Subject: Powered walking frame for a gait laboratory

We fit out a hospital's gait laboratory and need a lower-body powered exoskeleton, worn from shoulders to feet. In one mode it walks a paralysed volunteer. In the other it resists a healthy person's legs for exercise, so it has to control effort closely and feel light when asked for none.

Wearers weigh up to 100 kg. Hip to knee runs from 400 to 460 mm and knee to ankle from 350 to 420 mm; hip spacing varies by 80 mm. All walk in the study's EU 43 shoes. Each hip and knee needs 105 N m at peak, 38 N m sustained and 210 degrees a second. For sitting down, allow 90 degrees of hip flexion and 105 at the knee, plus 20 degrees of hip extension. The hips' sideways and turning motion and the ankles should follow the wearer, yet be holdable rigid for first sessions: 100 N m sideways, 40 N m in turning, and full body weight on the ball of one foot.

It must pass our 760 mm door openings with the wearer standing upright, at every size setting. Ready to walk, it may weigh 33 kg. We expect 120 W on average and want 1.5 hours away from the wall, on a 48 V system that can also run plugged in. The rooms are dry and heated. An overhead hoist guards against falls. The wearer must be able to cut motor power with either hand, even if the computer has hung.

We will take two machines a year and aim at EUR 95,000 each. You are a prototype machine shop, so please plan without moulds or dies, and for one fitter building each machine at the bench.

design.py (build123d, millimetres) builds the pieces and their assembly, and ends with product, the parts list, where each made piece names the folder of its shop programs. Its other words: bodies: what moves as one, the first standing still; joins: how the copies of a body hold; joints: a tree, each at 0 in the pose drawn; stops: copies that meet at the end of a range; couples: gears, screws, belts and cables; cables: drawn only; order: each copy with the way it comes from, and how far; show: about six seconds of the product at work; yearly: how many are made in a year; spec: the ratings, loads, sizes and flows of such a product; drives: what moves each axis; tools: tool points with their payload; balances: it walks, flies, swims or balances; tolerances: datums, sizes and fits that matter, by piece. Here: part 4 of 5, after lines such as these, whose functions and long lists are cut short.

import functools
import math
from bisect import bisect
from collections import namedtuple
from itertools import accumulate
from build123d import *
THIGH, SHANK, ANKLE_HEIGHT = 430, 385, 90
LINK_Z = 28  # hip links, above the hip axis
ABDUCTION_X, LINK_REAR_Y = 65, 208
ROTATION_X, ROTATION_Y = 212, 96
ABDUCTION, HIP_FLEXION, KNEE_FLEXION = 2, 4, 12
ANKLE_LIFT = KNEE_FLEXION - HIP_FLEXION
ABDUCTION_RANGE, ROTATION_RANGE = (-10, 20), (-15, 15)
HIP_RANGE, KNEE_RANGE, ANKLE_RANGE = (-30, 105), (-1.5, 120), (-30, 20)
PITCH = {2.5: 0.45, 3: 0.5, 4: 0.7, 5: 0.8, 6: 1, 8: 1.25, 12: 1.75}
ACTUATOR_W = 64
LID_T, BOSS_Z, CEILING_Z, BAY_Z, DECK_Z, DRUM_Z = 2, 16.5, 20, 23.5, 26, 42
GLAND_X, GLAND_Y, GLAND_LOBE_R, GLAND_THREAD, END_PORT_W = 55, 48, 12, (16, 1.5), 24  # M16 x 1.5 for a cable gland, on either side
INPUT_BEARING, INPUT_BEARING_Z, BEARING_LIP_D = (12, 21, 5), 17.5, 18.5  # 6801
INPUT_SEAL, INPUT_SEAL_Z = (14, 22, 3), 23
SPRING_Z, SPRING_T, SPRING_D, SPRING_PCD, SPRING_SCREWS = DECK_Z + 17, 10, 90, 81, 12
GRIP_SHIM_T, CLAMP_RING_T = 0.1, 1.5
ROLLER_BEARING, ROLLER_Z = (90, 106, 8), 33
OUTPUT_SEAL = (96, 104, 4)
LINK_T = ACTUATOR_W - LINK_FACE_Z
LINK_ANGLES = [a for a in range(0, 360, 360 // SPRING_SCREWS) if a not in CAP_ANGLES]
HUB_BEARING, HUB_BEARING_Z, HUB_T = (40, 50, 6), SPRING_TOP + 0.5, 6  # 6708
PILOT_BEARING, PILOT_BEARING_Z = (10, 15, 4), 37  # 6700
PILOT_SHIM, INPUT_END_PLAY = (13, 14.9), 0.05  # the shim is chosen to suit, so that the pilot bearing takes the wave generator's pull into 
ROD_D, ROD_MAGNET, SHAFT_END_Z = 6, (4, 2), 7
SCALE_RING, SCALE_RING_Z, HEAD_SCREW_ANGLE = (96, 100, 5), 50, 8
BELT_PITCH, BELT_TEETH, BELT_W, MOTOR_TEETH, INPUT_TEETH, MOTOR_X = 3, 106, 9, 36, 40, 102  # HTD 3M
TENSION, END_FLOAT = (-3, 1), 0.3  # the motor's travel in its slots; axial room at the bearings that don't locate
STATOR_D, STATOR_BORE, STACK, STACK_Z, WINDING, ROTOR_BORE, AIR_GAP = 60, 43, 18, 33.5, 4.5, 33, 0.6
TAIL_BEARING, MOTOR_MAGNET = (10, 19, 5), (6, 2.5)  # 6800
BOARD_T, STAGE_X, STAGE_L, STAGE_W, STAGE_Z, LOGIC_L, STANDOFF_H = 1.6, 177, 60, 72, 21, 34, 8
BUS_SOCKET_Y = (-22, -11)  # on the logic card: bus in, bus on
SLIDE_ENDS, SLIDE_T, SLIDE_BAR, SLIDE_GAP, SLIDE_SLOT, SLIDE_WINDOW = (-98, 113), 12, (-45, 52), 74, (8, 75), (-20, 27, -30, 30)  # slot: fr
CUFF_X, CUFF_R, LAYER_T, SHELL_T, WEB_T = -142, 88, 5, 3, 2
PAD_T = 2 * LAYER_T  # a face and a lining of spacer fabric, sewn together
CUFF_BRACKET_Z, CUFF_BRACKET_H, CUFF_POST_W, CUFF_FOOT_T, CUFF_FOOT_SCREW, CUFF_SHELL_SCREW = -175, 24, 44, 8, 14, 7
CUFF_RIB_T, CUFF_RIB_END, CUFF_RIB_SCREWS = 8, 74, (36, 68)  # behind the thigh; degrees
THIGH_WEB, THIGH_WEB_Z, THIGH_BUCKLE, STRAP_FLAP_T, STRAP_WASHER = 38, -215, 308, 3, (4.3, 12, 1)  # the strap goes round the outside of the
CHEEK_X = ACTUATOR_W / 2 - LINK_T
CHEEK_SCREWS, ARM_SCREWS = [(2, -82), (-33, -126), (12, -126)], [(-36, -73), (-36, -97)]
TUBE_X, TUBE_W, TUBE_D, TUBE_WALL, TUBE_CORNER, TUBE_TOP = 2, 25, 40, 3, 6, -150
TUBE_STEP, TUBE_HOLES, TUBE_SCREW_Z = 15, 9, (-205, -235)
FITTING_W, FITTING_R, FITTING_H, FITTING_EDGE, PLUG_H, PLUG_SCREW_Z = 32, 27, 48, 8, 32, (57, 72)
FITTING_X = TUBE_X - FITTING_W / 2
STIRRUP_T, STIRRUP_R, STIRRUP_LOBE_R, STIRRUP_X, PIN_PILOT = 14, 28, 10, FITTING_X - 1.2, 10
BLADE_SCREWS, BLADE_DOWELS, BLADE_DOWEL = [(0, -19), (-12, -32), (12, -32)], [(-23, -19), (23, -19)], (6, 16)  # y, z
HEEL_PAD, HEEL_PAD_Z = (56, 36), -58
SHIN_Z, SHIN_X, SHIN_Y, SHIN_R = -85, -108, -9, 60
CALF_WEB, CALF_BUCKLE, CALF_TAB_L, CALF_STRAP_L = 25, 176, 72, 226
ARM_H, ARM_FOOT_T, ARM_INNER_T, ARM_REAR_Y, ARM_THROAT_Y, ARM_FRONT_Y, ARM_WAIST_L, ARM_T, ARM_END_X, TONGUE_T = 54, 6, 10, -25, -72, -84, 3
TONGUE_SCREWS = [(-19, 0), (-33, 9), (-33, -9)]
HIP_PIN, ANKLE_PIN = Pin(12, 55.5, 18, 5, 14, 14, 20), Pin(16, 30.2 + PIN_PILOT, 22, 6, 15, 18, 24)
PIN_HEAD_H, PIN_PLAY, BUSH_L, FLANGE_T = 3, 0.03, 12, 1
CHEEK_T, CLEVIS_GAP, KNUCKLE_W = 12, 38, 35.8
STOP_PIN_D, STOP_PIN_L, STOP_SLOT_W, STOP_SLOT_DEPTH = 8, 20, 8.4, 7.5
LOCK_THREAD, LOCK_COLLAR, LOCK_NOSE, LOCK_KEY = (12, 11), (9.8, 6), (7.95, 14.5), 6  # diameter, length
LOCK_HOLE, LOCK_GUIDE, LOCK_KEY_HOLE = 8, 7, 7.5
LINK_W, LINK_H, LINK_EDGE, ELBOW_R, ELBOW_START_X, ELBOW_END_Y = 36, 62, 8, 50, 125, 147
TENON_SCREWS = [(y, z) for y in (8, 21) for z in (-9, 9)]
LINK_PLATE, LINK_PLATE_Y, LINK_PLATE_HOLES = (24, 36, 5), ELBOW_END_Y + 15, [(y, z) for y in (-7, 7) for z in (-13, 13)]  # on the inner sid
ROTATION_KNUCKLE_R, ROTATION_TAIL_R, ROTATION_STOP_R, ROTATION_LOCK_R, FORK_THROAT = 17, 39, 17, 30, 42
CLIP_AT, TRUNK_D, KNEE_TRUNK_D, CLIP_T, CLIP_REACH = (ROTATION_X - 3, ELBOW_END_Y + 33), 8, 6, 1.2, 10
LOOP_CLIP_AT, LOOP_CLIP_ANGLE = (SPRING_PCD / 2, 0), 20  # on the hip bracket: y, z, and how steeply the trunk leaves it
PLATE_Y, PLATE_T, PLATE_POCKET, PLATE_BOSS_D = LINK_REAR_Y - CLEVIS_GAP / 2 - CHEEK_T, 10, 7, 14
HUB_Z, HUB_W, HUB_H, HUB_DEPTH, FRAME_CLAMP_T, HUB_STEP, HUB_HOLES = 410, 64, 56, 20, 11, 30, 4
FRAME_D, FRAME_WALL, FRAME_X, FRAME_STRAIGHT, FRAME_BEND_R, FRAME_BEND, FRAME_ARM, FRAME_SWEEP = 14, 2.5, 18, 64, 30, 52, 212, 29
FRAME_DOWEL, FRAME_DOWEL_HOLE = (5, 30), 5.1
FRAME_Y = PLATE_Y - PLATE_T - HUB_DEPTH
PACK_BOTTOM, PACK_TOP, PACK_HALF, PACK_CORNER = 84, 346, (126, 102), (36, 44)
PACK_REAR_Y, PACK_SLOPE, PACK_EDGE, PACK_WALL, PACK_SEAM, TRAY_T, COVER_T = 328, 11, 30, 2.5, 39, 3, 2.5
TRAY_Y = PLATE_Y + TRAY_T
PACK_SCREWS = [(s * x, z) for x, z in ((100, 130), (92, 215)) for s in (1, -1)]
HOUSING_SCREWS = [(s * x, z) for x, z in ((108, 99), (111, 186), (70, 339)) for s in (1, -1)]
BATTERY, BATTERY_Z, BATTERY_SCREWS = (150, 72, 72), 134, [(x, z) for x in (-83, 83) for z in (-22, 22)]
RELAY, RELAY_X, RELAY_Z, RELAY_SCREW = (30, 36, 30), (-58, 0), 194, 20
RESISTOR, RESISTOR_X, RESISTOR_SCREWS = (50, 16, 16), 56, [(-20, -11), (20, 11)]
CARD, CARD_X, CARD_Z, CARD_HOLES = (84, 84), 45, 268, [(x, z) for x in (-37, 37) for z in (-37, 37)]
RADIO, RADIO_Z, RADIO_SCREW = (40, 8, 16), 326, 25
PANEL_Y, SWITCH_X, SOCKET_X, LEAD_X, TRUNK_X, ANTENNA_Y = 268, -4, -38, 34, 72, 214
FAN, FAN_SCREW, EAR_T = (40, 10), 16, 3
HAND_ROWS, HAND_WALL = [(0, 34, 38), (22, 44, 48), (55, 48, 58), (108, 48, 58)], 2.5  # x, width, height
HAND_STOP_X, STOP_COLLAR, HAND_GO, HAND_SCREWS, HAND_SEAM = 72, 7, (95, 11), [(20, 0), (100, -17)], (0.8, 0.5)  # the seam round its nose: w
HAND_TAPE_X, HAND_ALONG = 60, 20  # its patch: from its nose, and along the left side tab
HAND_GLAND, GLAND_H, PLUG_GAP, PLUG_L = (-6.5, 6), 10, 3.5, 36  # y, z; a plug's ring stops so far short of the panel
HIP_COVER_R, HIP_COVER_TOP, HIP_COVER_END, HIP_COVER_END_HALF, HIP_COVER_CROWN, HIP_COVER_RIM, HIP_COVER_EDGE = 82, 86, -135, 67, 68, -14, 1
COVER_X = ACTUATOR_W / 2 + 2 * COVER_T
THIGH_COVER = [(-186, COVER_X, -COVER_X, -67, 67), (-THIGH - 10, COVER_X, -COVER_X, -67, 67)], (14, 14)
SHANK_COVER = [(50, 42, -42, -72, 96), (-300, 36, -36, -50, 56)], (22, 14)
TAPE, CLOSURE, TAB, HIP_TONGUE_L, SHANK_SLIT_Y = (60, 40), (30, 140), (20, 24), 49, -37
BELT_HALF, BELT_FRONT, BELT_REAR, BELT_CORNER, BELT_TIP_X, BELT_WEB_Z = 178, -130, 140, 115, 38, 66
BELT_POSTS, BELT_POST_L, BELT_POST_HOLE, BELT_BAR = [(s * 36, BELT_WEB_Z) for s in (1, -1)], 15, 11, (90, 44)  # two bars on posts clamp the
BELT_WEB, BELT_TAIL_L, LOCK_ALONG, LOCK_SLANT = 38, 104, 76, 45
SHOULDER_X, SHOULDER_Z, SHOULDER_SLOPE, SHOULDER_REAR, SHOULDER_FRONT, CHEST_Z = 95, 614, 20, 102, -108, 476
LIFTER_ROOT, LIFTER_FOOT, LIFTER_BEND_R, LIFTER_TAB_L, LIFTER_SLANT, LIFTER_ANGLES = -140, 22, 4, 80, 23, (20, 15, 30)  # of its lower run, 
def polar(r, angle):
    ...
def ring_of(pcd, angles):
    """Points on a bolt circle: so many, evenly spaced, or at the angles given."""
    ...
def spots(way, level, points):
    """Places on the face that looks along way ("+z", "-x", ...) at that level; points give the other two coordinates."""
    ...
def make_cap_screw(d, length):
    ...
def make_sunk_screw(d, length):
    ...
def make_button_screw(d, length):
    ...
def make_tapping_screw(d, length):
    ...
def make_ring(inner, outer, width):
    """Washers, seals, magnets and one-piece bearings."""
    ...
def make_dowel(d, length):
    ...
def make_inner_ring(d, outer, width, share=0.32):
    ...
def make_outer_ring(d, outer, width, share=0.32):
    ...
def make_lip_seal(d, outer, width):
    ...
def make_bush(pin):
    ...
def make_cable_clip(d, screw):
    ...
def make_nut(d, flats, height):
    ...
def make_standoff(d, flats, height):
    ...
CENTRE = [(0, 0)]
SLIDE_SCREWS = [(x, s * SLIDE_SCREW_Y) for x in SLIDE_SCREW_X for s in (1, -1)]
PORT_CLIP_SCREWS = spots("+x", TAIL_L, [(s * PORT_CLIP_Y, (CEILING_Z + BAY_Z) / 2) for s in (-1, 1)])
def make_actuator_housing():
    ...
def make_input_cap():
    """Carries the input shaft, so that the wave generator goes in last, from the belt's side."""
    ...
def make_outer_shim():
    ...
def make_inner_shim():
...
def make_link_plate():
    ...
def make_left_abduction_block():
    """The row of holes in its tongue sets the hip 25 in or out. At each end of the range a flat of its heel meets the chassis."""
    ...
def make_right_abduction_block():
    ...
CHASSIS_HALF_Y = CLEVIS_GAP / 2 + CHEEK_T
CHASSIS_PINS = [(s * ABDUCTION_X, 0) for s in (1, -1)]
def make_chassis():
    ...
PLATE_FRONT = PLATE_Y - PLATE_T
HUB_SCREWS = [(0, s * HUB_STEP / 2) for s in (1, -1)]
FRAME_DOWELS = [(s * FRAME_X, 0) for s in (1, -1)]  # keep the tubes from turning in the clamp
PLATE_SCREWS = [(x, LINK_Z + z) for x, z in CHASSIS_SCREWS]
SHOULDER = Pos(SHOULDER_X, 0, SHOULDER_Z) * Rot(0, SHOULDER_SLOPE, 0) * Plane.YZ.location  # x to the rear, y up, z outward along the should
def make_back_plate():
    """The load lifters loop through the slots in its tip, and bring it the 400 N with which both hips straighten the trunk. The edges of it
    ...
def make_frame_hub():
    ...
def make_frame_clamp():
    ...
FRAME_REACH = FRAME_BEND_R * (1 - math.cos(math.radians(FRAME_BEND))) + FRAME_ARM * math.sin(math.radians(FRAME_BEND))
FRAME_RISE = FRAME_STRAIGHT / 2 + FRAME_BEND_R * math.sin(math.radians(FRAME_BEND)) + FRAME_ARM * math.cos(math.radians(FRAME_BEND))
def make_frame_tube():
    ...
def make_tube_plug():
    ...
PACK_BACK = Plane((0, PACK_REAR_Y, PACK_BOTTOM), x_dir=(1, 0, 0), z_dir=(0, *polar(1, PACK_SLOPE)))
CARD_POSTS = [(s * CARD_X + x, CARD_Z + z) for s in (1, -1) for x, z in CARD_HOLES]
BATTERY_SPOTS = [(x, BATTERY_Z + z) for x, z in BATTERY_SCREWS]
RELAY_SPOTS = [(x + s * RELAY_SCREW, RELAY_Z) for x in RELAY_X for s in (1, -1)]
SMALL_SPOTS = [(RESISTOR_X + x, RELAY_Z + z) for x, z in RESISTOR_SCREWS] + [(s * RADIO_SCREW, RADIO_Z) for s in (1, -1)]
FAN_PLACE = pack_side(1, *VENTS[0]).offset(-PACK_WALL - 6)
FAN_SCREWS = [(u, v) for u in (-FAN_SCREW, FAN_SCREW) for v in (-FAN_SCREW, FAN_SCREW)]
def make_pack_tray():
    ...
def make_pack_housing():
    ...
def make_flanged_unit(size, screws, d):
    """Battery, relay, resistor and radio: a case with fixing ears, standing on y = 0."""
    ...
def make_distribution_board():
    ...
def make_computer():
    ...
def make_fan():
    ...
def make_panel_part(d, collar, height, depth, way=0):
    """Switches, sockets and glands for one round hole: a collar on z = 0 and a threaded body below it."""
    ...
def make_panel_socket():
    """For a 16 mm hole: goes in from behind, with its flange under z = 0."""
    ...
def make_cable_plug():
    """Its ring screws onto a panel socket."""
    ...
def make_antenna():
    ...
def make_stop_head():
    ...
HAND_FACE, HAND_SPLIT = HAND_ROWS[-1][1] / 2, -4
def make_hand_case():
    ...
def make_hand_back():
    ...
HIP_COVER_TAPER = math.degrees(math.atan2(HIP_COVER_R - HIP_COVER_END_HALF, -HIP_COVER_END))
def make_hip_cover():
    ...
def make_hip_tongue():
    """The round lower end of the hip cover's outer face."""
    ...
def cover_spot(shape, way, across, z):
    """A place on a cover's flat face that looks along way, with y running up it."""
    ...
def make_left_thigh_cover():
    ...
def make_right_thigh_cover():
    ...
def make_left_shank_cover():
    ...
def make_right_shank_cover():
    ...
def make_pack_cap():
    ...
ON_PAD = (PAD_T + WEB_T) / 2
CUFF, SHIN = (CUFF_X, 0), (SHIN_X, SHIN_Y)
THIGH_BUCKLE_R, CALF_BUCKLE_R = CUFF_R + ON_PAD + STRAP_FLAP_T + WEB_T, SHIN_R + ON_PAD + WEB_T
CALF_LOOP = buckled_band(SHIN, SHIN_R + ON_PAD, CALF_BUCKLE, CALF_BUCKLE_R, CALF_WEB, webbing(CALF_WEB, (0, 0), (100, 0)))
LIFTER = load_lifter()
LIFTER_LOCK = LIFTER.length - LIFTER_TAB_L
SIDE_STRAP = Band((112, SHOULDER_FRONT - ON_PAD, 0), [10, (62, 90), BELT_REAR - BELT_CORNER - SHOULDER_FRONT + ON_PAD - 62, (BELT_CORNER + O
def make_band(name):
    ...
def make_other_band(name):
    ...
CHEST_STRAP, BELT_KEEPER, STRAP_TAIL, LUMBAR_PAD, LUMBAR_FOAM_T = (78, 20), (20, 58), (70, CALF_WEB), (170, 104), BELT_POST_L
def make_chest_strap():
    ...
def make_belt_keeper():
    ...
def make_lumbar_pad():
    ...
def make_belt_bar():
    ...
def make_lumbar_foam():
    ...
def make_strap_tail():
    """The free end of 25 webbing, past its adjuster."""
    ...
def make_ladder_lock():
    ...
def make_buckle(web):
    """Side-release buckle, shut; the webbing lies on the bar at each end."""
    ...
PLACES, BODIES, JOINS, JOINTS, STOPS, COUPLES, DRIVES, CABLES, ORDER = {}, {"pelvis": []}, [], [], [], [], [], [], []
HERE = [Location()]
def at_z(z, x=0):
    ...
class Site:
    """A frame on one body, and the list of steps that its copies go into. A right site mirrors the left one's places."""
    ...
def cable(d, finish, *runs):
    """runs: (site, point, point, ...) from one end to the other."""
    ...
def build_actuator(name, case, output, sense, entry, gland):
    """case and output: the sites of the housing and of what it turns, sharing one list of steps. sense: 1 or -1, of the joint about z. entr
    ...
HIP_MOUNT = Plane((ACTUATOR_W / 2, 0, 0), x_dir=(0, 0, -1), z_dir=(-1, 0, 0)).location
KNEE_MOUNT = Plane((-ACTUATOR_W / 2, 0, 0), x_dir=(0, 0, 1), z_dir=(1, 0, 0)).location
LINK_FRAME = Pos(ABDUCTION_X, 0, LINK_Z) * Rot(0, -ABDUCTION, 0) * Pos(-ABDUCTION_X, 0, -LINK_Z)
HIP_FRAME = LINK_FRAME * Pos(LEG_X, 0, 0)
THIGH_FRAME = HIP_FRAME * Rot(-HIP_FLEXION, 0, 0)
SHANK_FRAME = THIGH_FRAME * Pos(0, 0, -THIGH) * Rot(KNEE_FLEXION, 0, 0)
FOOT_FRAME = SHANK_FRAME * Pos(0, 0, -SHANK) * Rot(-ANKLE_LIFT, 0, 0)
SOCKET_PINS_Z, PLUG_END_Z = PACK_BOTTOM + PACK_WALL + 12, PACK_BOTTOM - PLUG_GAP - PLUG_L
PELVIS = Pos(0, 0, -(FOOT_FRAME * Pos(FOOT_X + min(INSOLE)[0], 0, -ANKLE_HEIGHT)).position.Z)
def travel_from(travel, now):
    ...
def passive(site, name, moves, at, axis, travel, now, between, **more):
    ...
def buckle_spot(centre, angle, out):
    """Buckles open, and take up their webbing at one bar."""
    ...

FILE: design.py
def build_leg(pelvis, side, other):
    right, Side = side == "right", side.capitalize()
    site = lambda body, frame: Site(f"{side} {body}", PELVIS * frame, [], right)
    link, hip, thigh, shank, foot = site("hip link", LINK_FRAME), site("hip bracket", HIP_FRAME), site("thigh", THIGH_FRAME), site("shank", SHANK_FRAME), site("foot", FOOT_FRAME)
    pelvis = Site("pelvis", PELVIS, pelvis.steps, right)
    handed = lambda on, piece, *more, **joins: on.put(f"{Side} {piece}", *more, across="x", **joins)

    # thigh: two actuators on the slide
    thigh.put("Thigh slide", [Plane((-SLIDE_T / 2, 0, -THIGH / 2), x_dir=(0, 0, 1), z_dir=(1, 0, 0)).location])
    buffers, lids = {}, {}
    for joint, mount, turns, sense, way, gland in (("hip", HIP_MOUNT, hip.on(shift=HIP_MOUNT), 1, "+x", "Hip gland"), ("knee", Pos(0, 0, -THIGH) * KNEE_MOUNT, shank.on(shift=KNEE_MOUNT), -1, "-x", "Knee gland")):
        case = Site(thigh.body, thigh.place(mount), [])
        buffers[joint], lids[joint] = build_actuator(f"{side} {joint}", case, Site(turns.body, turns.place(), case.steps), -sense if right else sense, -1 if right else 1, gland)
        thigh.bring(case, f"{side} {joint} actuator", way, 80)
        for piece, z in (("Slide washer", 0), ("Slide screw", 1.6)):
            thigh.drive(piece, [mount * p for p in spots("+z", DECK_Z + SLIDE_T + z, SLIDE_SCREWS)], 60)
    port_clip = HIP_MOUNT * PORT_CLIP_SCREWS[0] * Rot(0, 0, 90)
    thigh.drive("Small cable clip", [port_clip], 15)
    thigh.drive("Board screw", [port_clip * Pos(0, 0, 2 * CLIP_T)], 15)
    leg = lambda on: on.on(steps=thigh.steps)
    bolt_circle = ring_of(SPRING_PCD, LINK_ANGLES)

    # hip bracket
    bracket = handed(hip, "hip bracket")
    for way, level in (("+z", LINK_Z + KNUCKLE_W / 2), ("-z", LINK_Z - KNUCKLE_W / 2)):
        hip.drive("Bush", spots(way, level, [KNUCKLE]), 50, press=bracket)
    hip.drive("Lock screw", spots("+z", LINK_Z + KNUCKLE_W / 2, [ROTATION_LOCK]), 50)
    thigh.bring(hip, f"{side} hip bracket", "-x", 30)
    leg(hip).drive("Link screw", spots("-x", -ACTUATOR_W / 2, bolt_circle), 40)
    loop_clip = spots("-x", -ACTUATOR_W / 2, [LOOP_CLIP_AT])[0] * Rot(0, 0, LOOP_CLIP_ANGLE - 90)
    leg(hip).drive("Cable clip", [loop_clip], 15)
    leg(hip).drive("Unit screw", [loop_clip * Pos(0, 0, 2 * CLIP_T)], 15)

    # shank, ankle and foot
    body = handed(shank, "shank body")
    shank.put("Cheek dowel", spots("+x", CHEEK_X - LINK_T, CHEEK_DOWEL), "+x", 20, press=body)
    cheek = handed(shank, "knee cheek", HERE, "+x", 20)
    shank.drive("Cheek screw", spots("+x", CHEEK_X + LINK_T, CHEEK_SCREWS), 22)
    ankle = shank.on(steps=[], shift=Pos(0, 0, -SHANK))
    fitting = ankle.put("Ankle fitting")
    ankle.drive("Ankle bush", spots("-x", FITTING_X, CENTRE), 15, press=fitting)
    ankle.drive("Ankle bush", spots("+x", FITTING_X + FITTING_W - PIN_HEAD_H - FLANGE_T, CENTRE), 20, press=fitting)
    ankle.drive("Lock screw", spots("+x", FITTING_X + FITTING_W, [ANKLE_LOCK]), 35)
    ankle.put("Ankle tube", [Pos(TUBE_X, 0, SHANK)], "+z", 40)
    ankle.drive("Plug screw", spots("-x", TUBE_X - TUBE_W / 2, [(0, z) for z in PLUG_SCREW_Z]), 30)
    stirrup = handed(foot, "stirrup")
    ankle_stop = foot.put("Stop pin", spots("-x", STIRRUP_X + STOP_SLOT_DEPTH, [ANKLE_STOP]), "+x", 22, press=stirrup)
    foot.put("Blade dowel", spots("+x", BLADE_X + 0.2, BLADE_DOWELS), "-x", 20, press=stirrup)
    plate = handed(foot, "foot plate", HERE, "-x", 20)
    foot.drive("Foot screw", spots("-x", BLADE_X, BLADE_SCREWS), 20)
    handed(foot, "insole", [SOLE_TOP], "-x", 100, glue=plate)
    foot.drive("Heel pad", spots("-x", BLADE_X, [(0, HEEL_PAD_Z)]), 15, glue=plate)
    ankle.bring(foot, f"{side} foot", "-x", 30)
    foot.on(steps=ankle.steps).drive("Ankle pin", spots("+x", STIRRUP_X - PIN_PILOT + ANKLE_PIN.length, CENTRE), 50)
    foot.on(steps=ankle.steps).drive("Ankle pin screw", spots("-x", STIRRUP_X - STIRRUP_T, CENTRE), 20)
    shank.bring(ankle, f"{side} ankle", "-z", 120)
    shank.drive("Tube screw", spots("-x", TUBE_X + TUBE_W / 2 - TUBE_WALL, [(0, z) for z in TUBE_SCREW_Z]), 45)
    shin = shank.on(steps=[], shift=Pos(0, 0, SHIN_Z))
    shin.put("Shin yoke", across="z")
    shin.put("Shin plate", way="+y", across="z")
    shin.drive("Shell screw", spots("+y", SHIN_Y - YOKE_R + SHELL_T + 0.1, YOKE_SCREWS), 15)
    shin.put("Shin arm", way="+y", across="z")
    shin.drive("Yoke screw", spots("+y", ARM_FRONT_Y + ARM_T, TONGUE_SCREWS), 20)
    shank.bring(shin, f"{side} shin arm", "-y", 90)
    shank.drive("Arm screw", spots("+x", CHEEK_X + LINK_T + ARM_FOOT_T, ARM_SCREWS), 50)
    thigh.steps.extend([{"group": f"{side} shank", "steps": shank.steps}, {"put": [f"@{side} shank"], "path": [thigh.way((8, 0, 0)), shank.way((0, 0, -150))]}])
    leg(shank).drive("Link screw", spots("+x", ACTUATOR_W / 2, bolt_circle), 40)

    # cuffs and covers
    cuff = thigh.on(shift=Pos(0, 0, CUFF_BRACKET_Z))
    cuff.put("Cuff bracket", way="-x", travel=40, across="z")
    cuff.drive("Cuff bracket screw", spots("-x", -SLIDE_T / 2 - CUFF_FOOT_T, CUFF_FOOT_SCREWS), 55)
    shell = thigh.put(f"{Side} cuff shell", way=(*polar(-1, CUFF_RIB_END / 2), 0), travel=40, across="z")
    for spot in [spots("-x", CUFF_X + RIB_R - SHELL_T - 0.07, CUFF_SHELL_SCREWS), *zip(rib_spots(RIB_R - SHELL_T - 0.07))]:
        cuff.drive("Shell screw", spot, 15)
    strap = thigh.put(f"{Side} thigh strap", way="wound", across="z")
    web = thigh.on(shift=Pos(0, 0, THIGH_WEB_Z))
    for head, washer in zip(rib_spots(RIB_R - SHELL_T - 0.07), rib_spots(RIB_R + WEB_T)):
        web.drive("Shell screw", [head], 15)
        web.drive("Strap washer", [washer * Rot(180, 0, 0)], 8)
        web.drive("Strap nut", [washer * Rot(180, 0, 0) * Pos(0, 0, STRAP_WASHER[2])], 8)
    web.put("Thigh buckle", [buckle_spot(CUFF, THIGH_BUCKLE, THIGH_BUCKLE_R)], (*polar(-1, THIGH_BUCKLE), 0), 20, sew=strap)
    pad = thigh.put(f"{Side} thigh pad", way="wound", across="z", glue=shell)  # only a cushion: strap and shell carry the load
    thigh.put(f"{Side} thigh lining", way="wound", across="z", sew=pad)
    thigh.put("Thigh strap tail", at_z(-242), "wound", across="z", sew=strap)
    thigh.put(f"{Side} strap flap", way="wound", across="z", sew=pad)
    shin = leg(shank).on(shift=Pos(0, 0, SHIN_Z))
    pad = shin.put("Shin pad", way="wound", across="z", glue=[f"Shin plate-{1 + right}"])  # and its loop goes round the yoke
    shin.put("Shin lining", way="wound", across="z", sew=pad)
    buckle = shin.drive("Calf buckle", [buckle_spot(SHIN, CALF_BUCKLE, CALF_BUCKLE_R)], 10)
    shin.put("Calf tab", way="wound", across="z", sew=pad + buckle)
    strap = shin.put("Calf strap", way="wound", across="z", sew=pad + buckle)
    if right:
        shin.drive("Calf strap tail", [CALF_LOOP.face(CALF_LOOP.length - 32).offset(WEB_T / 2).location * Pos(STRAP_TAIL[0] / 2 - 12, 0, 0)], 10, sew=strap)
    shin.put("Shin loop", [Plane((SHIN_X, SHIN_Y, 0), x_dir=(0, 1, 0), z_dir=(1, 0, 0)).location], "wound", across="z", sew=pad)
    tapes = {joint: thigh.put("Cover tape", spots(way, x, [(0, z)]), way, 10, glue=lids[joint]) for joint, way, x, z in (("hip", "+x", ACTUATOR_W / 2, -60), ("knee", "-x", -ACTUATOR_W / 2, -300))}
    skirt = thigh.put("Hip skirt", way="+x", travel=50)
    cover = thigh.put("Hip cover", way="+x", travel=60, sew=tapes["hip"] + skirt)
    thigh.put("Hip flap", [Pos(0, -(HIP_COVER_R + HIP_COVER_END_HALF) / 2, HIP_COVER_END / 2) * Rot(HIP_COVER_TAPER, 0, 0)], "wound", across="z", sew=cover)
    thigh.drive("Hip tongue", spots("+x", COVER_X - COVER_T, [(0, HIP_COVER_END)]), 10, across="x", sew=cover)
    cover = handed(thigh, "thigh cover", HERE, "wound", sew=tapes["knee"])
    thigh.drive("Cover closure", cover_spot(THIGH_COVER, "+y", 0, -270), 10, sew=cover)
    tape = leg(shank).put("Shank tape", spots("+x", CHEEK_X + LINK_T, [(11, -104)]), "+x", 10, glue=cheek)
    cover = handed(leg(shank), "shank cover", HERE, "wound", sew=tape)
    leg(shank).drive("Cover closure", cover_spot(SHANK_COVER, "+y", 0, -214), 10, sew=cover)
    leg(shank).put("Cover tab", cover_spot(SHANK_COVER, "-x", SHANK_SLIT_Y, -26), "wound", sew=cover)

    # hip link
    knuckle = link.on(shift=Pos(ABDUCTION_X, LINK_REAR_Y, LINK_Z))
    block = handed(knuckle, "abduction block")
    for way, s in (("+y", 1), ("-y", -1)):
        knuckle.drive("Bush", spots(way, s * KNUCKLE_W / 2, CENTRE), 15, press=block)
    knuckle.drive("Lock screw", spots("+y", KNUCKLE_W / 2, [ABDUCTION_LOCK]), 35)
    level = link.on(shift=Pos(0, 0, LINK_Z))
    level.put("Hip elbow", way="-y", travel=30, across="z")
    level.drive("Width screw", spots("+y", LINK_REAR_Y + KNUCKLE_W / 2, WIDTH_SCREWS), 30)
    eye = link.on(shift=Pos(ROTATION_X, ROTATION_Y, LINK_Z))
    fork = eye.put("Rotation fork", way="-y", travel=40, across="x")
    level.drive("Tenon screw", spots("+x", LINK_SIDE_X, [(ELBOW_END_Y + y, z) for y, z in TENON_SCREWS]), 25)
    level.drive("Link plate", spots("-x", LINK_SIDE_X - LINK_W, [(LINK_PLATE_Y, 0)]), 10)
    level.drive("Link plate screw", [spot * Pos(0, 0, LINK_PLATE[2]) for spot in LINK_PLATE_SCREWS], 15)
    link_clip = spots("-z", -LINK_H / 2, [CLIP_AT])[0]
    level.drive("Cable clip", [link_clip], 15)
    level.drive("Unit screw", [link_clip * Pos(0, 0, 2 * CLIP_T)], 15)
    pelvis.bring(link, f"{side} hip link", "+x", 90)
    rear = pelvis.on(shift=Pos(0, LINK_REAR_Y, LINK_Z))
    rear.drive("Hip pin", spots("+y", CHASSIS_HALF_Y - PIN_HEAD_H, CHASSIS_PINS[:1]), 65)
    rear.drive("Hip pin screw", spots("-y", -CHASSIS_HALF_Y, CHASSIS_PINS[:1]), 20)
    pelvis.bring(thigh, f"{side} leg", "-y", 200)
    eye = eye.on(steps=pelvis.steps)
    eye.drive("Hip pin", spots("+z", LINK_H / 2 - PIN_HEAD_H, CENTRE), 65)
    eye.drive("Hip pin screw", spots("-z", -LINK_H / 2, CENTRE), 20)
    rotation_stop = eye.put("Stop pin", spots("+z", LINK_H / 2 - STOP_PIN_L, [(0, ROTATION_STOP_R)]), "+z", 25, press=fork)

    raised = {f"{side} hip": 30, f"{side} knee": 60}
    passive(pelvis, f"{side} abduction", link.body, (ABDUCTION_X, LINK_REAR_Y, LINK_Z), "-y", ABDUCTION_RANGE, ABDUCTION, ["Chassis-1"] + block, after={**raised, f"{other} abduction": 15})
    passive(link, f"{side} rotation", hip.body, (ROTATION_X, ROTATION_Y, LINK_Z), "+z", ROTATION_RANGE, 0, rotation_stop + bracket, after={**raised, f"{other} abduction": 15})
    hip.hinge(f"{side} hip", thigh.body, (0, 0, 0), "-x", range=travel_from(HIP_RANGE, HIP_FLEXION))
    thigh.hinge(f"{side} knee", shank.body, (0, 0, -THIGH), "+x", range=travel_from(KNEE_RANGE, KNEE_FLEXION))
    passive(shank, f"{side} ankle", foot.body, (0, 0, -SHANK), "-x", ANKLE_RANGE, ANKLE_LIFT, ankle_stop + fitting, after=raised)
    for joint, travel, now, dog in (("hip", HIP_RANGE, HIP_FLEXION, bracket), ("knee", KNEE_RANGE, KNEE_FLEXION, cheek)):
        order = buffers[joint][::-1] if right != (joint == "hip") else buffers[joint]
        STOPS.extend({"joint": f"{side} {joint}", "at": end, "between": [buffer] + dog} for end, buffer in zip(travel_from(travel, now), order))

    through = lambda clip, d=TRUNK_D: [(clip * Pos(-CLIP_REACH, along, d / 2 + CLIP_T)).position for along in (-7, 7)]
    gland = lambda mount, *levels: [(mount * Pos(GLAND_X, GLAND_Y, z)).position for z in levels]
    cable(TRUNK_D, "dark grey fabric", (pelvis, *([(-72, 189, 234), (-60, 220, 232)] if right else [(60, 189, 234), (62, 214, 232)]), (62, 258, 188), (TRUNK_X, PANEL_Y, 130), (TRUNK_X, PANEL_Y, SOCKET_PINS_Z)))  # board to socket
    # 2 x 2.5 mm2 and data to the hip driver. From the bracket's clip to the gland it makes a loop 155 long over the hip's axis, inboard of all that turns, which bends no tighter than R31
    # Its sag between the plug and the link's clip takes up the hip's widest setting
    cable(TRUNK_D, "dark grey fabric", (pelvis, (TRUNK_X, PANEL_Y, PLUG_END_Z), (TRUNK_X + 2, PANEL_Y, 20)),
          (level, (86, 263, -38), (110, 253, -57), (142, 240, -59), (175, 223, -48), (194, 203, -39), *through(link_clip), (199.5, 150, -40)),
          (hip, (-53.5, 129, -20), (-48, 108, -26.5), (-42, 86, -27), (-38.5, 65, -20.5), *through(loop_clip)[::-1], (-39.5, 16, -2), (-44.5, 2, 1.5), (-51, -12, 1.5)),
          (thigh, (-56.5, -25.5, -5), (-58.5, -37, -15), (-55, -45.5, -27.5), (-46.5, -49.5, -39.5), (-34, -50, -48.5), (-19.5, -49, -53.5), *gland(HIP_MOUNT, DECK_Z + GLAND_H, DECK_Z - 8)))
    s, held = -1 if right else 1, through(port_clip, KNEE_TRUNK_D)  # the cards are not handed, so their bus sockets change sides
    turn = [(24, -8, -205), (23, 1, -214), (22, 12, -217)] if right else [(24, 7, -202), (23, 7, -211), (22, 13, -216)]
    cable(3, "grey plastic", (thigh, (24, -s * BUS_SOCKET_Y[1], -STAGE_X - LOGIC_L / 2), *turn, held[0]))  # the onward cable's sheath ends at its clip beside the port: its data cores
    cable(4, "black rubber", (thigh, (16, 0, -STAGE_X - STAGE_L / 2), (17, 6, -213), (19, 14, -216), held[0]))  # and its 48 V cores
    # 2 x 1.5 mm2 and data on to the knee driver; its bow between clip and gland takes up the thigh's setting. The knee's spare bus socket takes the line's 120 ohm plug, which is not drawn
    cable(KNEE_TRUNK_D, "black rubber", (thigh, *held, (21, 51, -222), (22, 59, -234), (25, 56, -264), (27, 38, -283), (27, 14, -285), (27, -10, -283),
                                         (27, -32, -288), (27, -47, -306), (27, -49, -329), (27, -48, -352), (20, -48, -369), *gland(Pos(0, 0, -THIGH) * KNEE_MOUNT, DECK_Z + GLAND_H, DECK_Z - 8)))


def build_pack(pack):
    rear = lambda points, y=TRAY_Y: spots("+y", y, points)
    tray = pack.put("Pack tray")
    pack.drive("Clinch nut", rear(PACK_SCREWS), 8, press=tray)
    pack.put("Card standoff", rear(CARD_POSTS, PLATE_Y), "-y", 12, press=tray)
    pack.drive("Small clinch nut", spots("-y", PLATE_Y, BATTERY_SPOTS + RELAY_SPOTS), 8, press=tray)  # they stand in the back plate's pockets, and their screws draw them against the tray
    for piece, places in (("Battery", [(0, BATTERY_Z)]), ("Motor relay", [(x, RELAY_Z) for x in RELAY_X]), ("Brake resistor", [(RESISTOR_X, RELAY_Z)]), ("Radio", [(0, RADIO_Z)])):
        pack.put(piece, [Pos(x, TRAY_Y, z) for x, z in places], "+y", 70)
    pack.drive("Unit screw", rear(BATTERY_SPOTS + RELAY_SPOTS, TRAY_Y + EAR_T), 70)
    pack.drive("Board screw", rear(SMALL_SPOTS, TRAY_Y + EAR_T), 70)
    for piece, s in (("Computer", -1), ("Distribution board", 1)):
        pack.put(piece, rear([(s * CARD_X, CARD_Z)], PLATE_Y + STANDOFF_H), "+y", 60)
    pack.drive("Board screw", rear(CARD_POSTS, PLATE_Y + STANDOFF_H + BOARD_T), 70)
    shell = pack.aside()
    housing = shell.put("Pack housing")
    shell.drive("Insert", spots("-y", TRAY_Y, HOUSING_SCREWS), 10, press=housing)
    inward = tuple(-FAN_PLACE.z_dir)
    shell.put("Fan", [FAN_PLACE.location], inward, 30)
    shell.drive("Fan screw", [FAN_PLACE.offset(-FAN[1]).location * Pos(p) * Rot(180, 0, 0) for p in FAN_SCREWS], 25)
    shell.drive("Main switch", spots("-z", PACK_BOTTOM, [(SWITCH_X, PANEL_Y)]), 30)
    shell.drive("Panel nut", spots("+z", PACK_BOTTOM + PACK_WALL, [(SWITCH_X, PANEL_Y)]), 30)
    for piece, xs in (("Tether socket", [SOCKET_X]), ("Hand unit socket", [LEAD_X]), ("Leg socket", [TRUNK_X, -TRUNK_X])):
        shell.put(piece, spots("-z", PACK_BOTTOM + PACK_WALL, [(x, PANEL_Y) for x in xs]), "+z", 30)
        shell.drive("Panel nut", spots("-z", PACK_BOTTOM, [(x, PANEL_Y) for x in xs]), 15)
    shell.drive("Antenna", spots("+z", PACK_TOP, [(0, ANTENNA_Y)]), 15)
    shell.drive("Small panel nut", spots("-z", PACK_TOP - PACK_WALL, [(0, ANTENNA_Y)]), 12)
    pack.bring(shell, "pack housing", "+y", 90)
    pack.drive("Housing screw", spots("-y", PLATE_Y, HOUSING_SCREWS), 12)
    wrap = pack.put("Pack wrap", [Plane.XZ.location], "wound", glue=housing)  # on hook-and-loop
    pack.put("Pack cap", [PACK_BACK.location], "+y", 50, sew=wrap)
    red, grey = "red plastic", "grey plastic"
    cable(4, red, (pack, (18, 234, 172), (22, 232, 208), (26, 189, 233)))  # battery to distribution board
    cable(3, grey, (pack, (SWITCH_X, PANEL_Y, 108), (-2, 264, 182), (4, 226, 256), (8, 188, 267)))  # main switch, two cores
    cable(4, "black rubber", (pack, (10, 232, 172), (14, 228, 205), (19, 189, 233)))  # battery return
    cable(5, "black rubber", (pack, (SOCKET_X, PANEL_Y, SOCKET_PINS_Z), (-30, 264, 182), (4, 232, 236), (10, 189, 244)))  # tether
    cable(4, red, (pack, (40, 189, 233), (20, 232, 216), (-30, 238, 200), (RELAY_X[0] - 6, 216, RELAY_Z)))  # to the first relay
    cable(4, red, (pack, (RELAY_X[0] + 8, 216, RELAY_Z), (-31, 228, RELAY_Z), (RELAY_X[1] - 8, 216, RELAY_Z)))  # relays in series
    cable(4, red, (pack, (RELAY_X[1] + 8, 216, RELAY_Z), (30, 230, 206), (48, 189, 233)))  # switched 48 V back to the board
    cable(4, red, (pack, (RELAY_X[1] - 8, 216, RELAY_Z + 8), (10, 226, 226), (46, 210, 256), (52, 189, 263)))  # from between them to the soft start
    cable(6, grey, (pack, (LEAD_X, PANEL_Y, SOCKET_PINS_Z), (LEAD_X, PANEL_Y, 140), (50, 258, 210), (62, 214, 290), (61, 190, 303)))  # hand unit
    for x, socket in zip(RELAY_X, (21, 41)):
        cable(2, grey, (pack, (x, 205, RELAY_Z + 15), (x / 2 + 10, 216, 236), (socket, 208, 274), (socket, 188, 282)))  # coils
    cable(3, grey, (pack, (RESISTOR_X + 10, 196, RELAY_Z), (78, 210, 222), (78, 188, 246)))  # brake resistor
    cable(3, grey, (pack, (-12, 188, 290), (4, 204, 298), (26, 188, 303)))  # computer's supply and bus
    cable(2, grey, (pack, (-30, 195, 304), (-20, 200, 316), (-10, 188, RADIO_Z)))  # radio
    cable(2, "black rubber", (pack, (8, 188, RADIO_Z), (5, 204, 324), (0, ANTENNA_Y, PACK_TOP - 8)))  # antenna
    cable(2, grey, (pack, (104, 246, 162), (96, 226, 210), (84, 206, 262), (77, 188, 273)))  # fan


def build_back(pelvis):
    pelvis.put("Back plate", way="-y", travel=30)
    pelvis.drive("Plate screw", spots("-y", PLATE_FRONT, PLATE_SCREWS), 30)
    pack = pelvis.aside()
    build_pack(pack)
    pelvis.bring(pack, "pack", "+y", 100)
    pelvis.drive("Pack screw", spots("-y", PLATE_FRONT, PACK_SCREWS), 22)
    for piece, xs in (("Hand unit plug", [LEAD_X]), ("Leg plug", [TRUNK_X, -TRUNK_X])):
        pelvis.drive(piece, spots("-z", PACK_BOTTOM - PLUG_GAP, [(x, PANEL_Y) for x in xs]), 15)
    hub = pelvis.on(shift=Pos(0, FRAME_Y, HUB_Z))
    jaw = hub.put("Frame hub", way="-y", travel=20)
    hub.put("Frame dowel", spots("+y", HUB_DEPTH - 0.5 - FRAME_DOWEL[1], FRAME_DOWELS), "-y", 35, press=jaw)
    tubes, sleeves = [], []
    for right in (False, True):
        frame = Site("pelvis", hub.frame * Pos(FRAME_X, 0, 0) * Rot(0, 0, -FRAME_SWEEP), [], right)
        tubes += frame.put("Frame tube", across="z")
        for s in (1, -1):
            tip = Pos(FRAME_REACH, 0, s * FRAME_RISE) * Rot(0, 90 - s * (90 - FRAME_BEND), 0)
            sleeves += frame.drive("Frame sleeve", [tip * Rot(0, 0, 180)], 30, across="x", glue=tubes[-1:])
            frame.drive("Tube plug", [tip], 15, glue=tubes[-1:])
        hub.bring(frame, f"frame tube {len(tubes)}", "-y", 30)
    hub.put("Frame clamp", way="-y", travel=100)
    hub.drive("Frame screw", spots("-y", -FRAME_CLAMP_T, HUB_SCREWS), 45)
    return sleeves


def adjuster(site, spot, straps):
    lock = site.drive("Ladder lock", [spot], 15, sew=straps)
    site.drive("Side strap tail", [spot * Pos(STRAP_TAIL[0] / 2 + 2, 0, 5)], 10, sew=lock)

def build_harness(pelvis, sleeves):
    pelvis.drive("Belt post", spots("-y", PLATE_FRONT, BELT_POSTS), 15)
    foam = pelvis.put("Lumbar foam", spots("-y", PLATE_FRONT, [(0, BELT_WEB_Z)]), "-y", 30)
    cushion = pelvis.put("Lumbar pad", spots("-y", PLATE_FRONT - LUMBAR_FOAM_T, [(0, BELT_WEB_Z)]), "-y", 30, glue=foam)
    pelvis.drive("Belt bar", spots("-y", PLATE_FRONT - BELT_POST_L, [(0, BELT_WEB_Z)]), 15)
    web = pelvis.put("Belt webbing", way="wound", sew=cushion)
    pelvis.drive("Belt bar", spots("-y", BELT_REAR + LAYER_T, [(0, BELT_WEB_Z)]), 15)
    pelvis.drive("Belt screw", spots("-y", BELT_REAR, BELT_POSTS), 25)
    belt = pelvis.put("Belt pad", way="wound", sew=web)
    pelvis.put("Belt lining", way="wound", sew=belt)
    pelvis.put("Belt buckle", spots("-y", BELT_FRONT - ON_PAD + WEB_T / 2, [(0, BELT_WEB_Z)]), "+y", 20, sew=web)
    panel = pelvis.put("Back panel", way="wound", sew=sleeves)
    halves = []
    for Side in ("Left", "Right"):
        half = Site("pelvis", PELVIS, pelvis.steps, Side == "Right")
        pad = half.put(f"{Side} shoulder pad", [SHOULDER], "wound", across="z", sew=panel)
        half.put(f"{Side} shoulder lining", [SHOULDER], "wound", across="z", sew=pad)
        over = half.put(f"{Side} shoulder webbing", [SHOULDER], "wound", across="z", sew=pad)
        lifter = half.put(f"{Side} load lifter", [SHOULDER], "wound", across="z", sew=panel, linked=["Back plate-1"])  # sewn through the panel to the pad's root
        tab = half.put(f"{Side} lifter tab", [SHOULDER], "wound", across="z", sew=over)
        adjuster(half, SHOULDER * LIFTER.top(LIFTER_LOCK) * Rot(0, 0, 180 + LIFTER_SLANT), tab + lifter)
        tab = half.put(f"{Side} side tab", way="wound", across="z", sew=pad)
        strap = half.put(f"{Side} side strap", way="wound", across="z", sew=belt)
        adjuster(half, SIDE_STRAP.top(LOCK_ALONG) * Rot(0, 0, -LOCK_SLANT), tab + strap)
        half.put("Belt tail", at_z(BELT_WEB_Z), "wound", across="z", sew=web)
        halves += half.put("Chest strap", [Pos(0, SHOULDER_FRONT - PAD_T / 2, CHEST_Z) * Rot(90, 0, 0) * Pos(14, 0, 0) * Rot(0, 0, 16) * Pos(CHEST_STRAP[0] / 2, 0, 0)], "-y", 20, sew=pad)
        for angle in (-52, -8):
            keeper = Pos(BELT_HALF - BELT_CORNER, BELT_FRONT + BELT_CORNER, BELT_WEB_Z + 7) * Rot(0, 0, angle + 90) * spots("-y", -BELT_CORNER - ON_PAD - WEB_T / 2, CENTRE)[0]
            half.drive("Belt keeper", [keeper], 15, sew=web)
        cable(6, "white fabric", (half, (166, 58, 226), (164, 62, 170), (160, 66, 120)))  # stay from the frame to the belt
    pelvis.put("Chest buckle", spots("-y", SHOULDER_FRONT - PAD_T / 2, [(0, CHEST_Z)]), "+y", 20, sew=halves)

    mount = SIDE_STRAP.top(HAND_ALONG)
    tape = pelvis.drive("Hand unit tape", [mount * Rot(0, 0, -LOCK_SLANT)], 10, sew=["Left side tab-1"])
    hand = pelvis.on(steps=[], shift=mount * Rot(-90, 90, 0) * Pos(-HAND_TAPE_X, -COVER_T - HAND_FACE, 0))
    hand.put("Hand case")
    end = HAND_ROWS[-1][0]
    hand.put("Gland nut", [spots("-x", end - HAND_WALL, [HAND_GLAND])[0] * Rot(0, 0, 30)], "+y", 30)
    hand.drive("Cable gland", spots("+x", end, [HAND_GLAND]), 15)
    hand.step(hand.set("Stop button", spots("-y", -HAND_FACE, [(HAND_STOP_X, 0)])) + hand.set("Stop button head", spots("-y", -HAND_FACE - STOP_COLLAR, [(HAND_STOP_X, 0)])), "-y", 40)
    hand.drive("Panel nut", spots("+y", HAND_WALL - HAND_FACE, [(HAND_STOP_X, 0)]), 40)
    hand.drive("Go button", spots("-y", -HAND_FACE, [HAND_GO]), 20)
    hand.drive("Small panel nut", spots("+y", HAND_WALL - HAND_FACE, [HAND_GO]), 14)
    hand.put("Hand back", way="+y", travel=20, glue=tape)
    hand.drive("Hand screw", spots("+y", 4 - HAND_SPLIT, HAND_SCREWS), 35)
    pelvis.bring(hand, "hand unit", tuple(SIDE_STRAP.face(HAND_ALONG).z_dir), 40)
    cable(7, "white fabric", (hand, *[(x, *HAND_GLAND) for x in (HAND_STOP_X + 9, end, end + GLAND_H + 10)]))
    cable(16, "white fabric", (hand, *[(end + GLAND_H + x, *HAND_GLAND) for x in (8, 28)]), (pelvis, (148, -137, 222), (162, -110, 199), (186, -50, 186), (198, 40, 168), (184, 140, 140), (160, 250, 128), (140, 320, 80), (104, 326, 18), (52, 294, 0), (LEAD_X, PANEL_Y, PLUG_END_Z - 9)))  # its sleeve
    cable(7, "white fabric", (pelvis, *[(LEAD_X, PANEL_Y, PLUG_END_Z - z) for z in (12, 0)]))


def build():
    pelvis = Site("pelvis", PELVIS, ORDER)
    pelvis.put("Chassis", [Pos(0, LINK_REAR_Y, LINK_Z)])
    build_leg(pelvis, "left", "right")
    build_leg(pelvis, "right", "left")
    build_harness(pelvis, build_back(pelvis))


def copies(piece, part):
    return [place * part for place in PLACES[piece]]


def stride(left, right, seconds=0.7):
    return {"move": {f"{side} {joint}": angle for side, angles in (("left", left), ("right", right)) for joint, angle in zip(("hip", "knee", "ankle"), angles)}, "seconds": seconds}


def made(piece, material, finish, **more):
    return {piece: {"folder": piece.lower().replace(" ", "_"), "material": material, "finish": finish, **more}}


def unit(name, material, finish, grams, *threads, **more):
    return {"bought": name, "material": material, "finish": finish, "grams": grams, **({"threads": [t for group in threads for t in group]} if threads else {}), **more}


def thread(d, points, start, end, male=False, pitch=None):
    return [{"male": male, "d": d, "pitch": pitch or PITCH[d], "from": [*p, start], "to": [*p, end]} for p in points]


def tapped(d, places, start, length):
    return [{"male": False, "d": d, "pitch": PITCH[d], "from": list((p * Pos(0, 0, -start)).position), "to": list((p * Pos(0, 0, -start - length)).position)} for p in places]


def lock_thread(way, level, point, width, side=1):
    return tapped(LOCK_THREAD[0], spots(way, level, [(side * point[0], point[1])]), 0, width - LOCK_GUIDE - LOCK_COLLAR[1] / 2)


build()
GOLD, WHITE, ALLOY, STEEL, STAINLESS, PIN_STEEL = "#c8891a aluminium", "white fabric", "aluminium 7075-T6", "alloy steel 42CrMo4", "stainless steel 303", "stainless steel 420"
GEAR = "strain wave reducer, flat cup component set 25, 100 to 1, 47 N m rated, 110 N m repeated peak"
MOTOR = f"frameless torque motor {STATOR_D} x {STACK}, bore {ROTOR_BORE}, 48 V, 0.5 N m, 1.4 N m peak, Hall sensors"
ROLLERS = "crossed roller bearing 90 x 106 x 8, slim"
SCALE = "magnetic ring encoder 100, absolute 20 bit, 5 V"
LEG_CONNECTOR = "keyed hybrid circular connector M16, 2 contacts of 20 A and 5 of 2 A, 63 V"
E_STOP = "emergency stop button 16 mm, 28 mm head, twist release, 2 NC, 24 V 3 A"

if __name__ == "__main__":
    assembly = Compound(children=[
        *copies("Left abduction block", make_left_abduction_block()),  # Left abduction block
        *copies("Right abduction block", make_right_abduction_block()),  # Right abduction block
        *copies("Hip elbow", make_hip_elbow()),  # Hip elbow
        *copies("Link plate", make_link_plate()),  # Link plate
        *copies("Left hip bracket", make_left_hip_bracket()),  # Left hip bracket
        *copies("Right hip bracket", make_right_hip_bracket()),  # Right hip bracket
        *copies("Actuator housing", make_actuator_housing()),  # Actuator housing
        *copies("Output cap", make_output_cap()),  # Output cap
        *copies("Input cap", make_input_cap()),  # Input cap
        *copies("Motor housing", make_motor_housing()),  # Motor housing
        *copies("Motor cap", make_motor_cap()),  # Motor cap
        *copies("Cuff bracket", make_cuff_bracket()),  # Cuff bracket
        *copies("Left knee cheek", make_left_knee_cheek()),  # Left knee cheek
        *copies("Right knee cheek", make_right_knee_cheek()),  # Right knee cheek
        *copies("Left shank body", make_left_shank_body()),  # Left shank body
        *copies("Right shank body", make_right_shank_body()),  # Right shank body
        *copies("Shin arm", make_shin_arm()),  # Shin arm
        *copies("Shin yoke", make_shin_yoke()),  # Shin yoke
        *copies("Ankle fitting", make_ankle_fitting()),  # Ankle fitting
        *copies("Left foot plate", make_left_foot_plate()),  # Left foot plate
        *copies("Right foot plate", make_right_foot_plate()),  # Right foot plate
        *copies("Frame hub", make_frame_hub()),  # Frame hub
        *copies("Frame clamp", make_frame_clamp()),  # Frame clamp
        *copies("Chassis", make_chassis()),  # Chassis
        *copies("Rotation fork", make_rotation_fork()),  # Rotation fork
        *copies("Left stirrup", make_left_stirrup()),  # Left stirrup
        *copies("Right stirrup", make_right_stirrup()),  # Right stirrup
        *copies("Output ring", make_output_ring()),  # Output ring
        *copies("Bearing retainer", make_bearing_retainer()),  # Bearing retainer
        *copies("Back plate", make_back_plate()),  # Back plate
        *copies("Thigh slide", make_thigh_slide()),  # Thigh slide
        *copies("Belt lid", make_belt_lid()),  # Belt lid
        *copies("Pack tray", make_pack_tray()),  # Pack tray
        *copies("Belt bar", make_belt_bar()),  # Belt bar
        *copies("Ankle tube", make_ankle_tube()),  # Ankle tube
        *copies("Frame tube", make_frame_tube()),  # Frame tube
        *copies("Tube plug", make_tube_plug()),  # Tube plug
        *copies("Encoder rod", make_encoder_rod()),  # Encoder rod
        *copies("Hip pin", make_hip_pin()),  # Hip pin
        *copies("Ankle pin", make_ankle_pin()),  # Ankle pin
        *copies("Lock screw", make_lock_screw()),  # Lock screw
        *copies("Clamp ring", make_clamp_ring()),  # Clamp ring
        *copies("Outer shim", make_outer_shim()),  # Outer shim
        *copies("Inner shim", make_inner_shim()),  # Inner shim
        *copies("Torsion spring", make_torsion_spring()),  # Torsion spring
        *copies("Gear hub", make_gear_hub()),  # Gear hub
        *copies("Input shaft", make_input_shaft()),  # Input shaft
        *copies("Motor shaft", make_motor_shaft()),  # Motor shaft
        *copies("Stop block", make_stop_block()),  # Stop block
        *copies("Stop buffer", make_stop_buffer()),  # Stop buffer
        *copies("Belt guard", make_belt_guard()),  # Belt guard
        *copies("Left insole", make_left_insole()),  # Left insole
        *copies("Right insole", make_right_insole()),  # Right insole
        *copies("Heel pad", make_heel_pad()),  # Heel pad
        *copies("Pack housing", make_pack_housing()),  # Pack housing
        *copies("Hand case", make_hand_case()),  # Hand case
        *copies("Hand back", make_hand_back()),  # Hand back
        *copies("Power stage", make_power_stage()),  # Power stage
        *copies("Logic card", make_logic_card()),  # Logic card
        *copies("Distribution board", make_distribution_board()),  # Distribution board
        *copies("Hip cover", make_hip_cover()),  # Hip cover
        *copies("Hip tongue", make_hip_tongue()),  # Hip tongue
        *copies("Left thigh cover", make_left_thigh_cover()),  # Left thigh cover
        *copies("Right thigh cover", make_right_thigh_cover()),  # Right thigh cover
        *copies("Left shank cover", make_left_shank_cover()),  # Left shank cover
        *copies("Right shank cover", make_right_shank_cover()),  # Right shank cover
        *copies("Pack cap", make_pack_cap()),  # Pack cap
        *copies("Chest strap", make_chest_strap()),  # Chest strap
        *copies("Belt keeper", make_belt_keeper()),  # Belt keeper
        *copies("Lumbar pad", make_lumbar_pad()),  # Lumbar pad
        *copies("Lumbar foam", make_lumbar_foam()),  # Lumbar foam
        *copies("Calf strap tail", make_strap_tail()),  # Calf strap tail
        *copies("Side strap tail", make_strap_tail()),  # Side strap tail
        *copies("Belt tail", make_band("Belt tail")),  # Belt tail
        *copies("Calf tab", make_band("Calf tab")),  # Calf tab
        *copies("Belt pad", make_band("Belt pad")),  # Belt pad
        *copies("Belt lining", make_band("Belt lining")),  # Belt lining
        *copies("Shin lining", make_band("Shin lining")),  # Shin lining
        *copies("Frame sleeve", make_band("Frame sleeve")),  # Frame sleeve
        *copies("Belt webbing", make_band("Belt webbing")),  # Belt webbing
        *copies("Pack wrap", make_band("Pack wrap")),  # Pack wrap
        *copies("Hip skirt", make_band("Hip skirt")),  # Hip skirt
        *copies("Hip flap", make_band("Hip flap")),  # Hip flap
        *copies("Thigh strap tail", make_band("Thigh strap tail")),  # Thigh strap tail
        *copies("Shin pad", make_band("Shin pad")),  # Shin pad
        *copies("Calf strap", make_band("Calf strap")),  # Calf strap
        *copies("Shin loop", make_band("Shin loop")),  # Shin loop
        *copies("Back panel", make_band("Back panel")),  # Back panel
        *copies("Shin plate", make_band("Shin plate")),  # Shin plate
        *copies("Left shoulder pad", make_band("Shoulder pad")),  # Left shoulder pad
        *copies("Right shoulder pad", make_other_band("Shoulder pad")),  # Right shoulder pad
        *copies("Left shoulder lining", make_band("Shoulder lining")),  # Left shoulder lining
        *copies("Right shoulder lining", make_other_band("Shoulder lining")),  # Right shoulder lining
        *copies("Left shoulder webbing", make_band("Shoulder webbing")),  # Left shoulder webbing
        *copies("Right shoulder webbing", make_other_band("Shoulder webbing")),  # Right shoulder webbing
        *copies("Left load lifter", make_band("Load lifter")),  # Left load lifter
        *copies("Right load lifter", make_other_band("Load lifter")),  # Right load lifter
        *copies("Left lifter tab", make_band("Lifter tab")),  # Left lifter tab
        *copies("Right lifter tab", make_other_band("Lifter tab")),  # Right lifter tab
        *copies("Left side tab", make_band("Side tab")),  # Left side tab
        *copies("Right side tab", make_other_band("Side tab")),  # Right side tab
        *copies("Left side strap", make_band("Side strap")),  # Left side strap
        *copies("Right side strap", make_other_band("Side strap")),  # Right side strap
        *copies("Left thigh pad", make_band("Thigh pad")),  # Left thigh pad
        *copies("Right thigh pad", make_other_band("Thigh pad")),  # Right thigh pad
        *copies("Left thigh lining", make_band("Thigh lining")),  # Left thigh lining
        *copies("Right thigh lining", make_other_band("Thigh lining")),  # Right thigh lining
        *copies("Left thigh strap", make_band("Thigh strap")),  # Left thigh strap
        *copies("Right thigh strap", make_other_band("Thigh strap")),  # Right thigh strap
        *copies("Left strap flap", make_band("Strap flap")),  # Left strap flap
        *copies("Right strap flap", make_other_band("Strap flap")),  # Right strap flap
        *copies("Left cuff shell", make_band("Cuff shell")),  # Left cuff shell
        *copies("Right cuff shell", make_other_band("Cuff shell")),  # Right cuff shell
        *copies("Circular spline", make_circular_spline()),  # Circular spline
        *copies("Flexspline", make_flexspline()),  # Flexspline
        *copies("Friction shim", make_cup_ring(GRIP_SHIM_T)),  # Friction shim
        *copies("Wave generator", make_wave_generator()),  # Wave generator
        *copies("Motor stator", make_stator()),  # Motor stator
        *copies("Grommet", make_grommet(10)),  # Grommet
        *copies("Hip gland", make_panel_part(16, 21, GLAND_H, 8, TRUNK_D)),  # Hip gland
        *copies("Knee gland", make_panel_part(16, 21, GLAND_H, 8, KNEE_TRUNK_D)),  # Knee gland
        *copies("Port plug", make_panel_part(16, 20, 3, 6)),  # Port plug
        *copies("Cable clip", make_cable_clip(TRUNK_D, 4)),  # Cable clip
        *copies("Small cable clip", make_cable_clip(KNEE_TRUNK_D, 3)),  # Small cable clip
        *copies("Motor rotor", make_ring(ROTOR_BORE, STATOR_BORE - 2 * AIR_GAP, STACK)),  # Motor rotor
        *copies("Roller bearing inner ring", make_inner_ring(*ROLLER_BEARING, 0.48)),  # Roller bearing inner ring
        *copies("Roller bearing outer ring", make_outer_ring(*ROLLER_BEARING, 0.48)),  # Roller bearing outer ring
        *copies("Input bearing inner ring", make_inner_ring(*INPUT_BEARING)),  # Input bearing inner ring
        *copies("Input bearing outer ring", make_outer_ring(*INPUT_BEARING)),  # Input bearing outer ring
        *copies("Tail bearing inner ring", make_inner_ring(*TAIL_BEARING)),  # Tail bearing inner ring
        *copies("Tail bearing outer ring", make_outer_ring(*TAIL_BEARING)),  # Tail bearing outer ring
        *copies("Pilot bearing inner ring", make_inner_ring(*PILOT_BEARING)),  # Pilot bearing inner ring
        *copies("Pilot bearing outer ring", make_outer_ring(*PILOT_BEARING)),  # Pilot bearing outer ring
        *copies("Pilot shim", make_ring(*PILOT_SHIM, END_FLOAT - INPUT_END_PLAY)),  # Pilot shim
        *copies("Hub bearing", make_ring(*HUB_BEARING)),  # Hub bearing
        *copies("Input seal", make_lip_seal(*INPUT_SEAL)),  # Input seal
        *copies("Output seal", make_lip_seal(*OUTPUT_SEAL)),  # Output seal
        *copies("Motor pulley", make_pulley(MOTOR_TEETH)),  # Motor pulley
        *copies("Input pulley", make_pulley(INPUT_TEETH)),  # Input pulley
        *copies("Timing belt", make_timing_belt()),  # Timing belt
        *copies("Circlip", make_circlip()),  # Circlip
        *copies("Gear encoder", make_gear_encoder()),  # Gear encoder
        *copies("Motor encoder", make_motor_encoder()),  # Motor encoder
        *copies("Output encoder ring", make_ring(SCALE_RING[0] + 0.04, *SCALE_RING[1:])),  # Output encoder ring
        *copies("Output encoder head", make_read_head()),  # Output encoder head
        *copies("Rod magnet", make_ring(0, *ROD_MAGNET)),  # Rod magnet
        *copies("Motor magnet", make_ring(0, *MOTOR_MAGNET)),  # Motor magnet
        *copies("Thermal pad", make_pad(24, 54, BAY_Z - STAGE_Z)),  # Thermal pad
        *copies("Belt post", make_standoff(5, 8, BELT_POST_L)),  # Belt post
        *copies("Strap washer", make_ring(*STRAP_WASHER)),  # Strap washer
        *copies("Strap nut", make_nut(4, 7, 3.2)),  # Strap nut
        *copies("Board standoff", make_standoff(3, 5, STANDOFF_H)),  # Board standoff
        *copies("Ankle bush", make_bush(ANKLE_PIN)),  # Ankle bush
        *copies("Bush", make_bush(HIP_PIN)),  # Bush
        *copies("Battery", make_flanged_unit(BATTERY, BATTERY_SCREWS, 4)),  # Battery
        *copies("Motor relay", make_flanged_unit(RELAY, [(-RELAY_SCREW, 0), (RELAY_SCREW, 0)], 4)),  # Motor relay
        *copies("Brake resistor", make_flanged_unit(RESISTOR, RESISTOR_SCREWS, 3)),  # Brake resistor
        *copies("Radio", make_flanged_unit(RADIO, [(-RADIO_SCREW, 0), (RADIO_SCREW, 0)], 3)),  # Radio
        *copies("Computer", make_computer()),  # Computer
        *copies("Fan", make_fan()),  # Fan
        *copies("Main switch", make_panel_part(16, 19, 5, 24)),  # Main switch
        *copies("Tether socket", make_panel_socket()),  # Tether socket
        *copies("Leg socket", make_panel_socket()),  # Leg socket
        *copies("Leg plug", make_cable_plug()),  # Leg plug
        *copies("Hand unit socket", make_panel_socket()),  # Hand unit socket
        *copies("Hand unit plug", make_cable_plug()),  # Hand unit plug
        *copies("Cable gland", make_panel_part(16, 21, GLAND_H, 8, 7)),  # Cable gland
        *copies("Panel nut", make_nut(16, 19, 3)),  # Panel nut
        *copies("Gland nut", make_nut(16, 20, 4)),  # Gland nut
        *copies("Antenna", make_antenna()),  # Antenna
        *copies("Small panel nut", make_nut(6, 8, 2)),  # Small panel nut
        *copies("Stop button", make_panel_part(16, 21, STOP_COLLAR, 30)),  # Stop button
        *copies("Stop button head", make_stop_head()),  # Stop button head
        *copies("Go button", make_panel_part(6, 10, 4, 14)),  # Go button
        *copies("Belt buckle", make_buckle(BELT_WEB)),  # Belt buckle
        *copies("Thigh buckle", make_buckle(THIGH_WEB)),  # Thigh buckle
        *copies("Calf buckle", make_buckle(CALF_WEB)),  # Calf buckle
        *copies("Chest buckle", make_buckle(20)),  # Chest buckle
        *copies("Ladder lock", make_ladder_lock()),  # Ladder lock
        *copies("Cover tape", make_pad(*TAPE, COVER_T)),  # Cover tape
        *copies("Shank tape", make_pad(30, 30, 5)),  # Shank tape
        *copies("Cover closure", make_pad(*CLOSURE, COVER_T)),  # Cover closure
        *copies("Cover tab", make_pad(*TAB, COVER_T)),  # Cover tab
        *copies("Hand unit tape", make_pad(*TAB, COVER_T)),  # Hand unit tape
        *copies("Spline screw", make_cap_screw(3, 12)),  # Spline screw
        *copies("Generator screw", make_sunk_screw(3, 6)),  # Generator screw
        *copies("Input cap screw", make_cap_screw(3, 8)),  # Input cap screw
        *copies("Flexspline screw", make_cap_screw(5, 20)),  # Flexspline screw
        *copies("Cap screw", make_sunk_screw(4, 20)),  # Cap screw
        *copies("Link screw", make_sunk_screw(4, 30)),  # Link screw
        *copies("Retainer screw", make_button_screw(3, 12)),  # Retainer screw
        *copies("Stop screw", make_cap_screw(3, 16)),  # Stop screw
        *copies("Head screw", make_cap_screw(2.5, 8)),  # Head screw
        *copies("Motor cap screw", make_sunk_screw(3, 10)),  # Motor cap screw
        *copies("Motor encoder screw", make_cap_screw(2.5, 6)),  # Motor encoder screw
        *copies("Motor screw", make_cap_screw(4, 16)),  # Motor screw
        *copies("Guard screw", make_cap_screw(3, 12)),  # Guard screw
        *copies("Board screw", make_cap_screw(3, 6)),  # Board screw
        *copies("Gear encoder screw", make_sunk_screw(3, 6)),  # Gear encoder screw
        *copies("Lid screw", make_sunk_screw(3, 8)),  # Lid screw
        *copies("Slide screw", make_cap_screw(6, 25)),  # Slide screw
        *copies("Cuff bracket screw", make_cap_screw(5, 16)),  # Cuff bracket screw
        *copies("Cheek screw", make_sunk_screw(6, 16)),  # Cheek screw
        *copies("Arm screw", make_sunk_screw(6, 45)),  # Arm screw
        *copies("Tube screw", make_cap_screw(6, 12)),  # Tube screw
        *copies("Plug screw", make_button_screw(5, 20)),  # Plug screw
        *copies("Foot screw", make_sunk_screw(6, 16)),  # Foot screw
        *copies("Ankle pin screw", make_sunk_screw(6, 16)),  # Ankle pin screw
        *copies("Hip pin screw", make_sunk_screw(5, 16)),  # Hip pin screw
        *copies("Shell screw", make_button_screw(4, 10)),  # Shell screw
        *copies("Yoke screw", make_cap_screw(5, 16)),  # Yoke screw
        *copies("Width screw", make_cap_screw(6, 25)),  # Width screw
        *copies("Tenon screw", make_sunk_screw(5, 20)),  # Tenon screw
        *copies("Link plate screw", make_button_screw(3, 12)),  # Link plate screw
        *copies("Plate screw", make_sunk_screw(6, 25)),  # Plate screw
        *copies("Pack screw", make_button_screw(5, 16)),  # Pack screw
        *copies("Belt screw", make_sunk_screw(5, 20)),  # Belt screw
        *copies("Frame screw", make_cap_screw(6, 40)),  # Frame screw
        *copies("Unit screw", make_cap_screw(4, 8)),  # Unit screw
        *copies("Housing screw", make_sunk_screw(3, 8)),  # Housing screw
        *copies("Fan screw", make_tapping_screw(2.9, 16)),  # Fan screw
        *copies("Hand screw", make_tapping_screw(2.9, 13)),  # Hand screw
        *copies("Slide washer", make_ring(6.4, 12, 1.6)),  # Slide washer
        *copies("Motor washer", make_ring(4.3, 9, 0.8)),  # Motor washer
        *copies("Stop dowel", make_dowel(4, 12)),  # Stop dowel
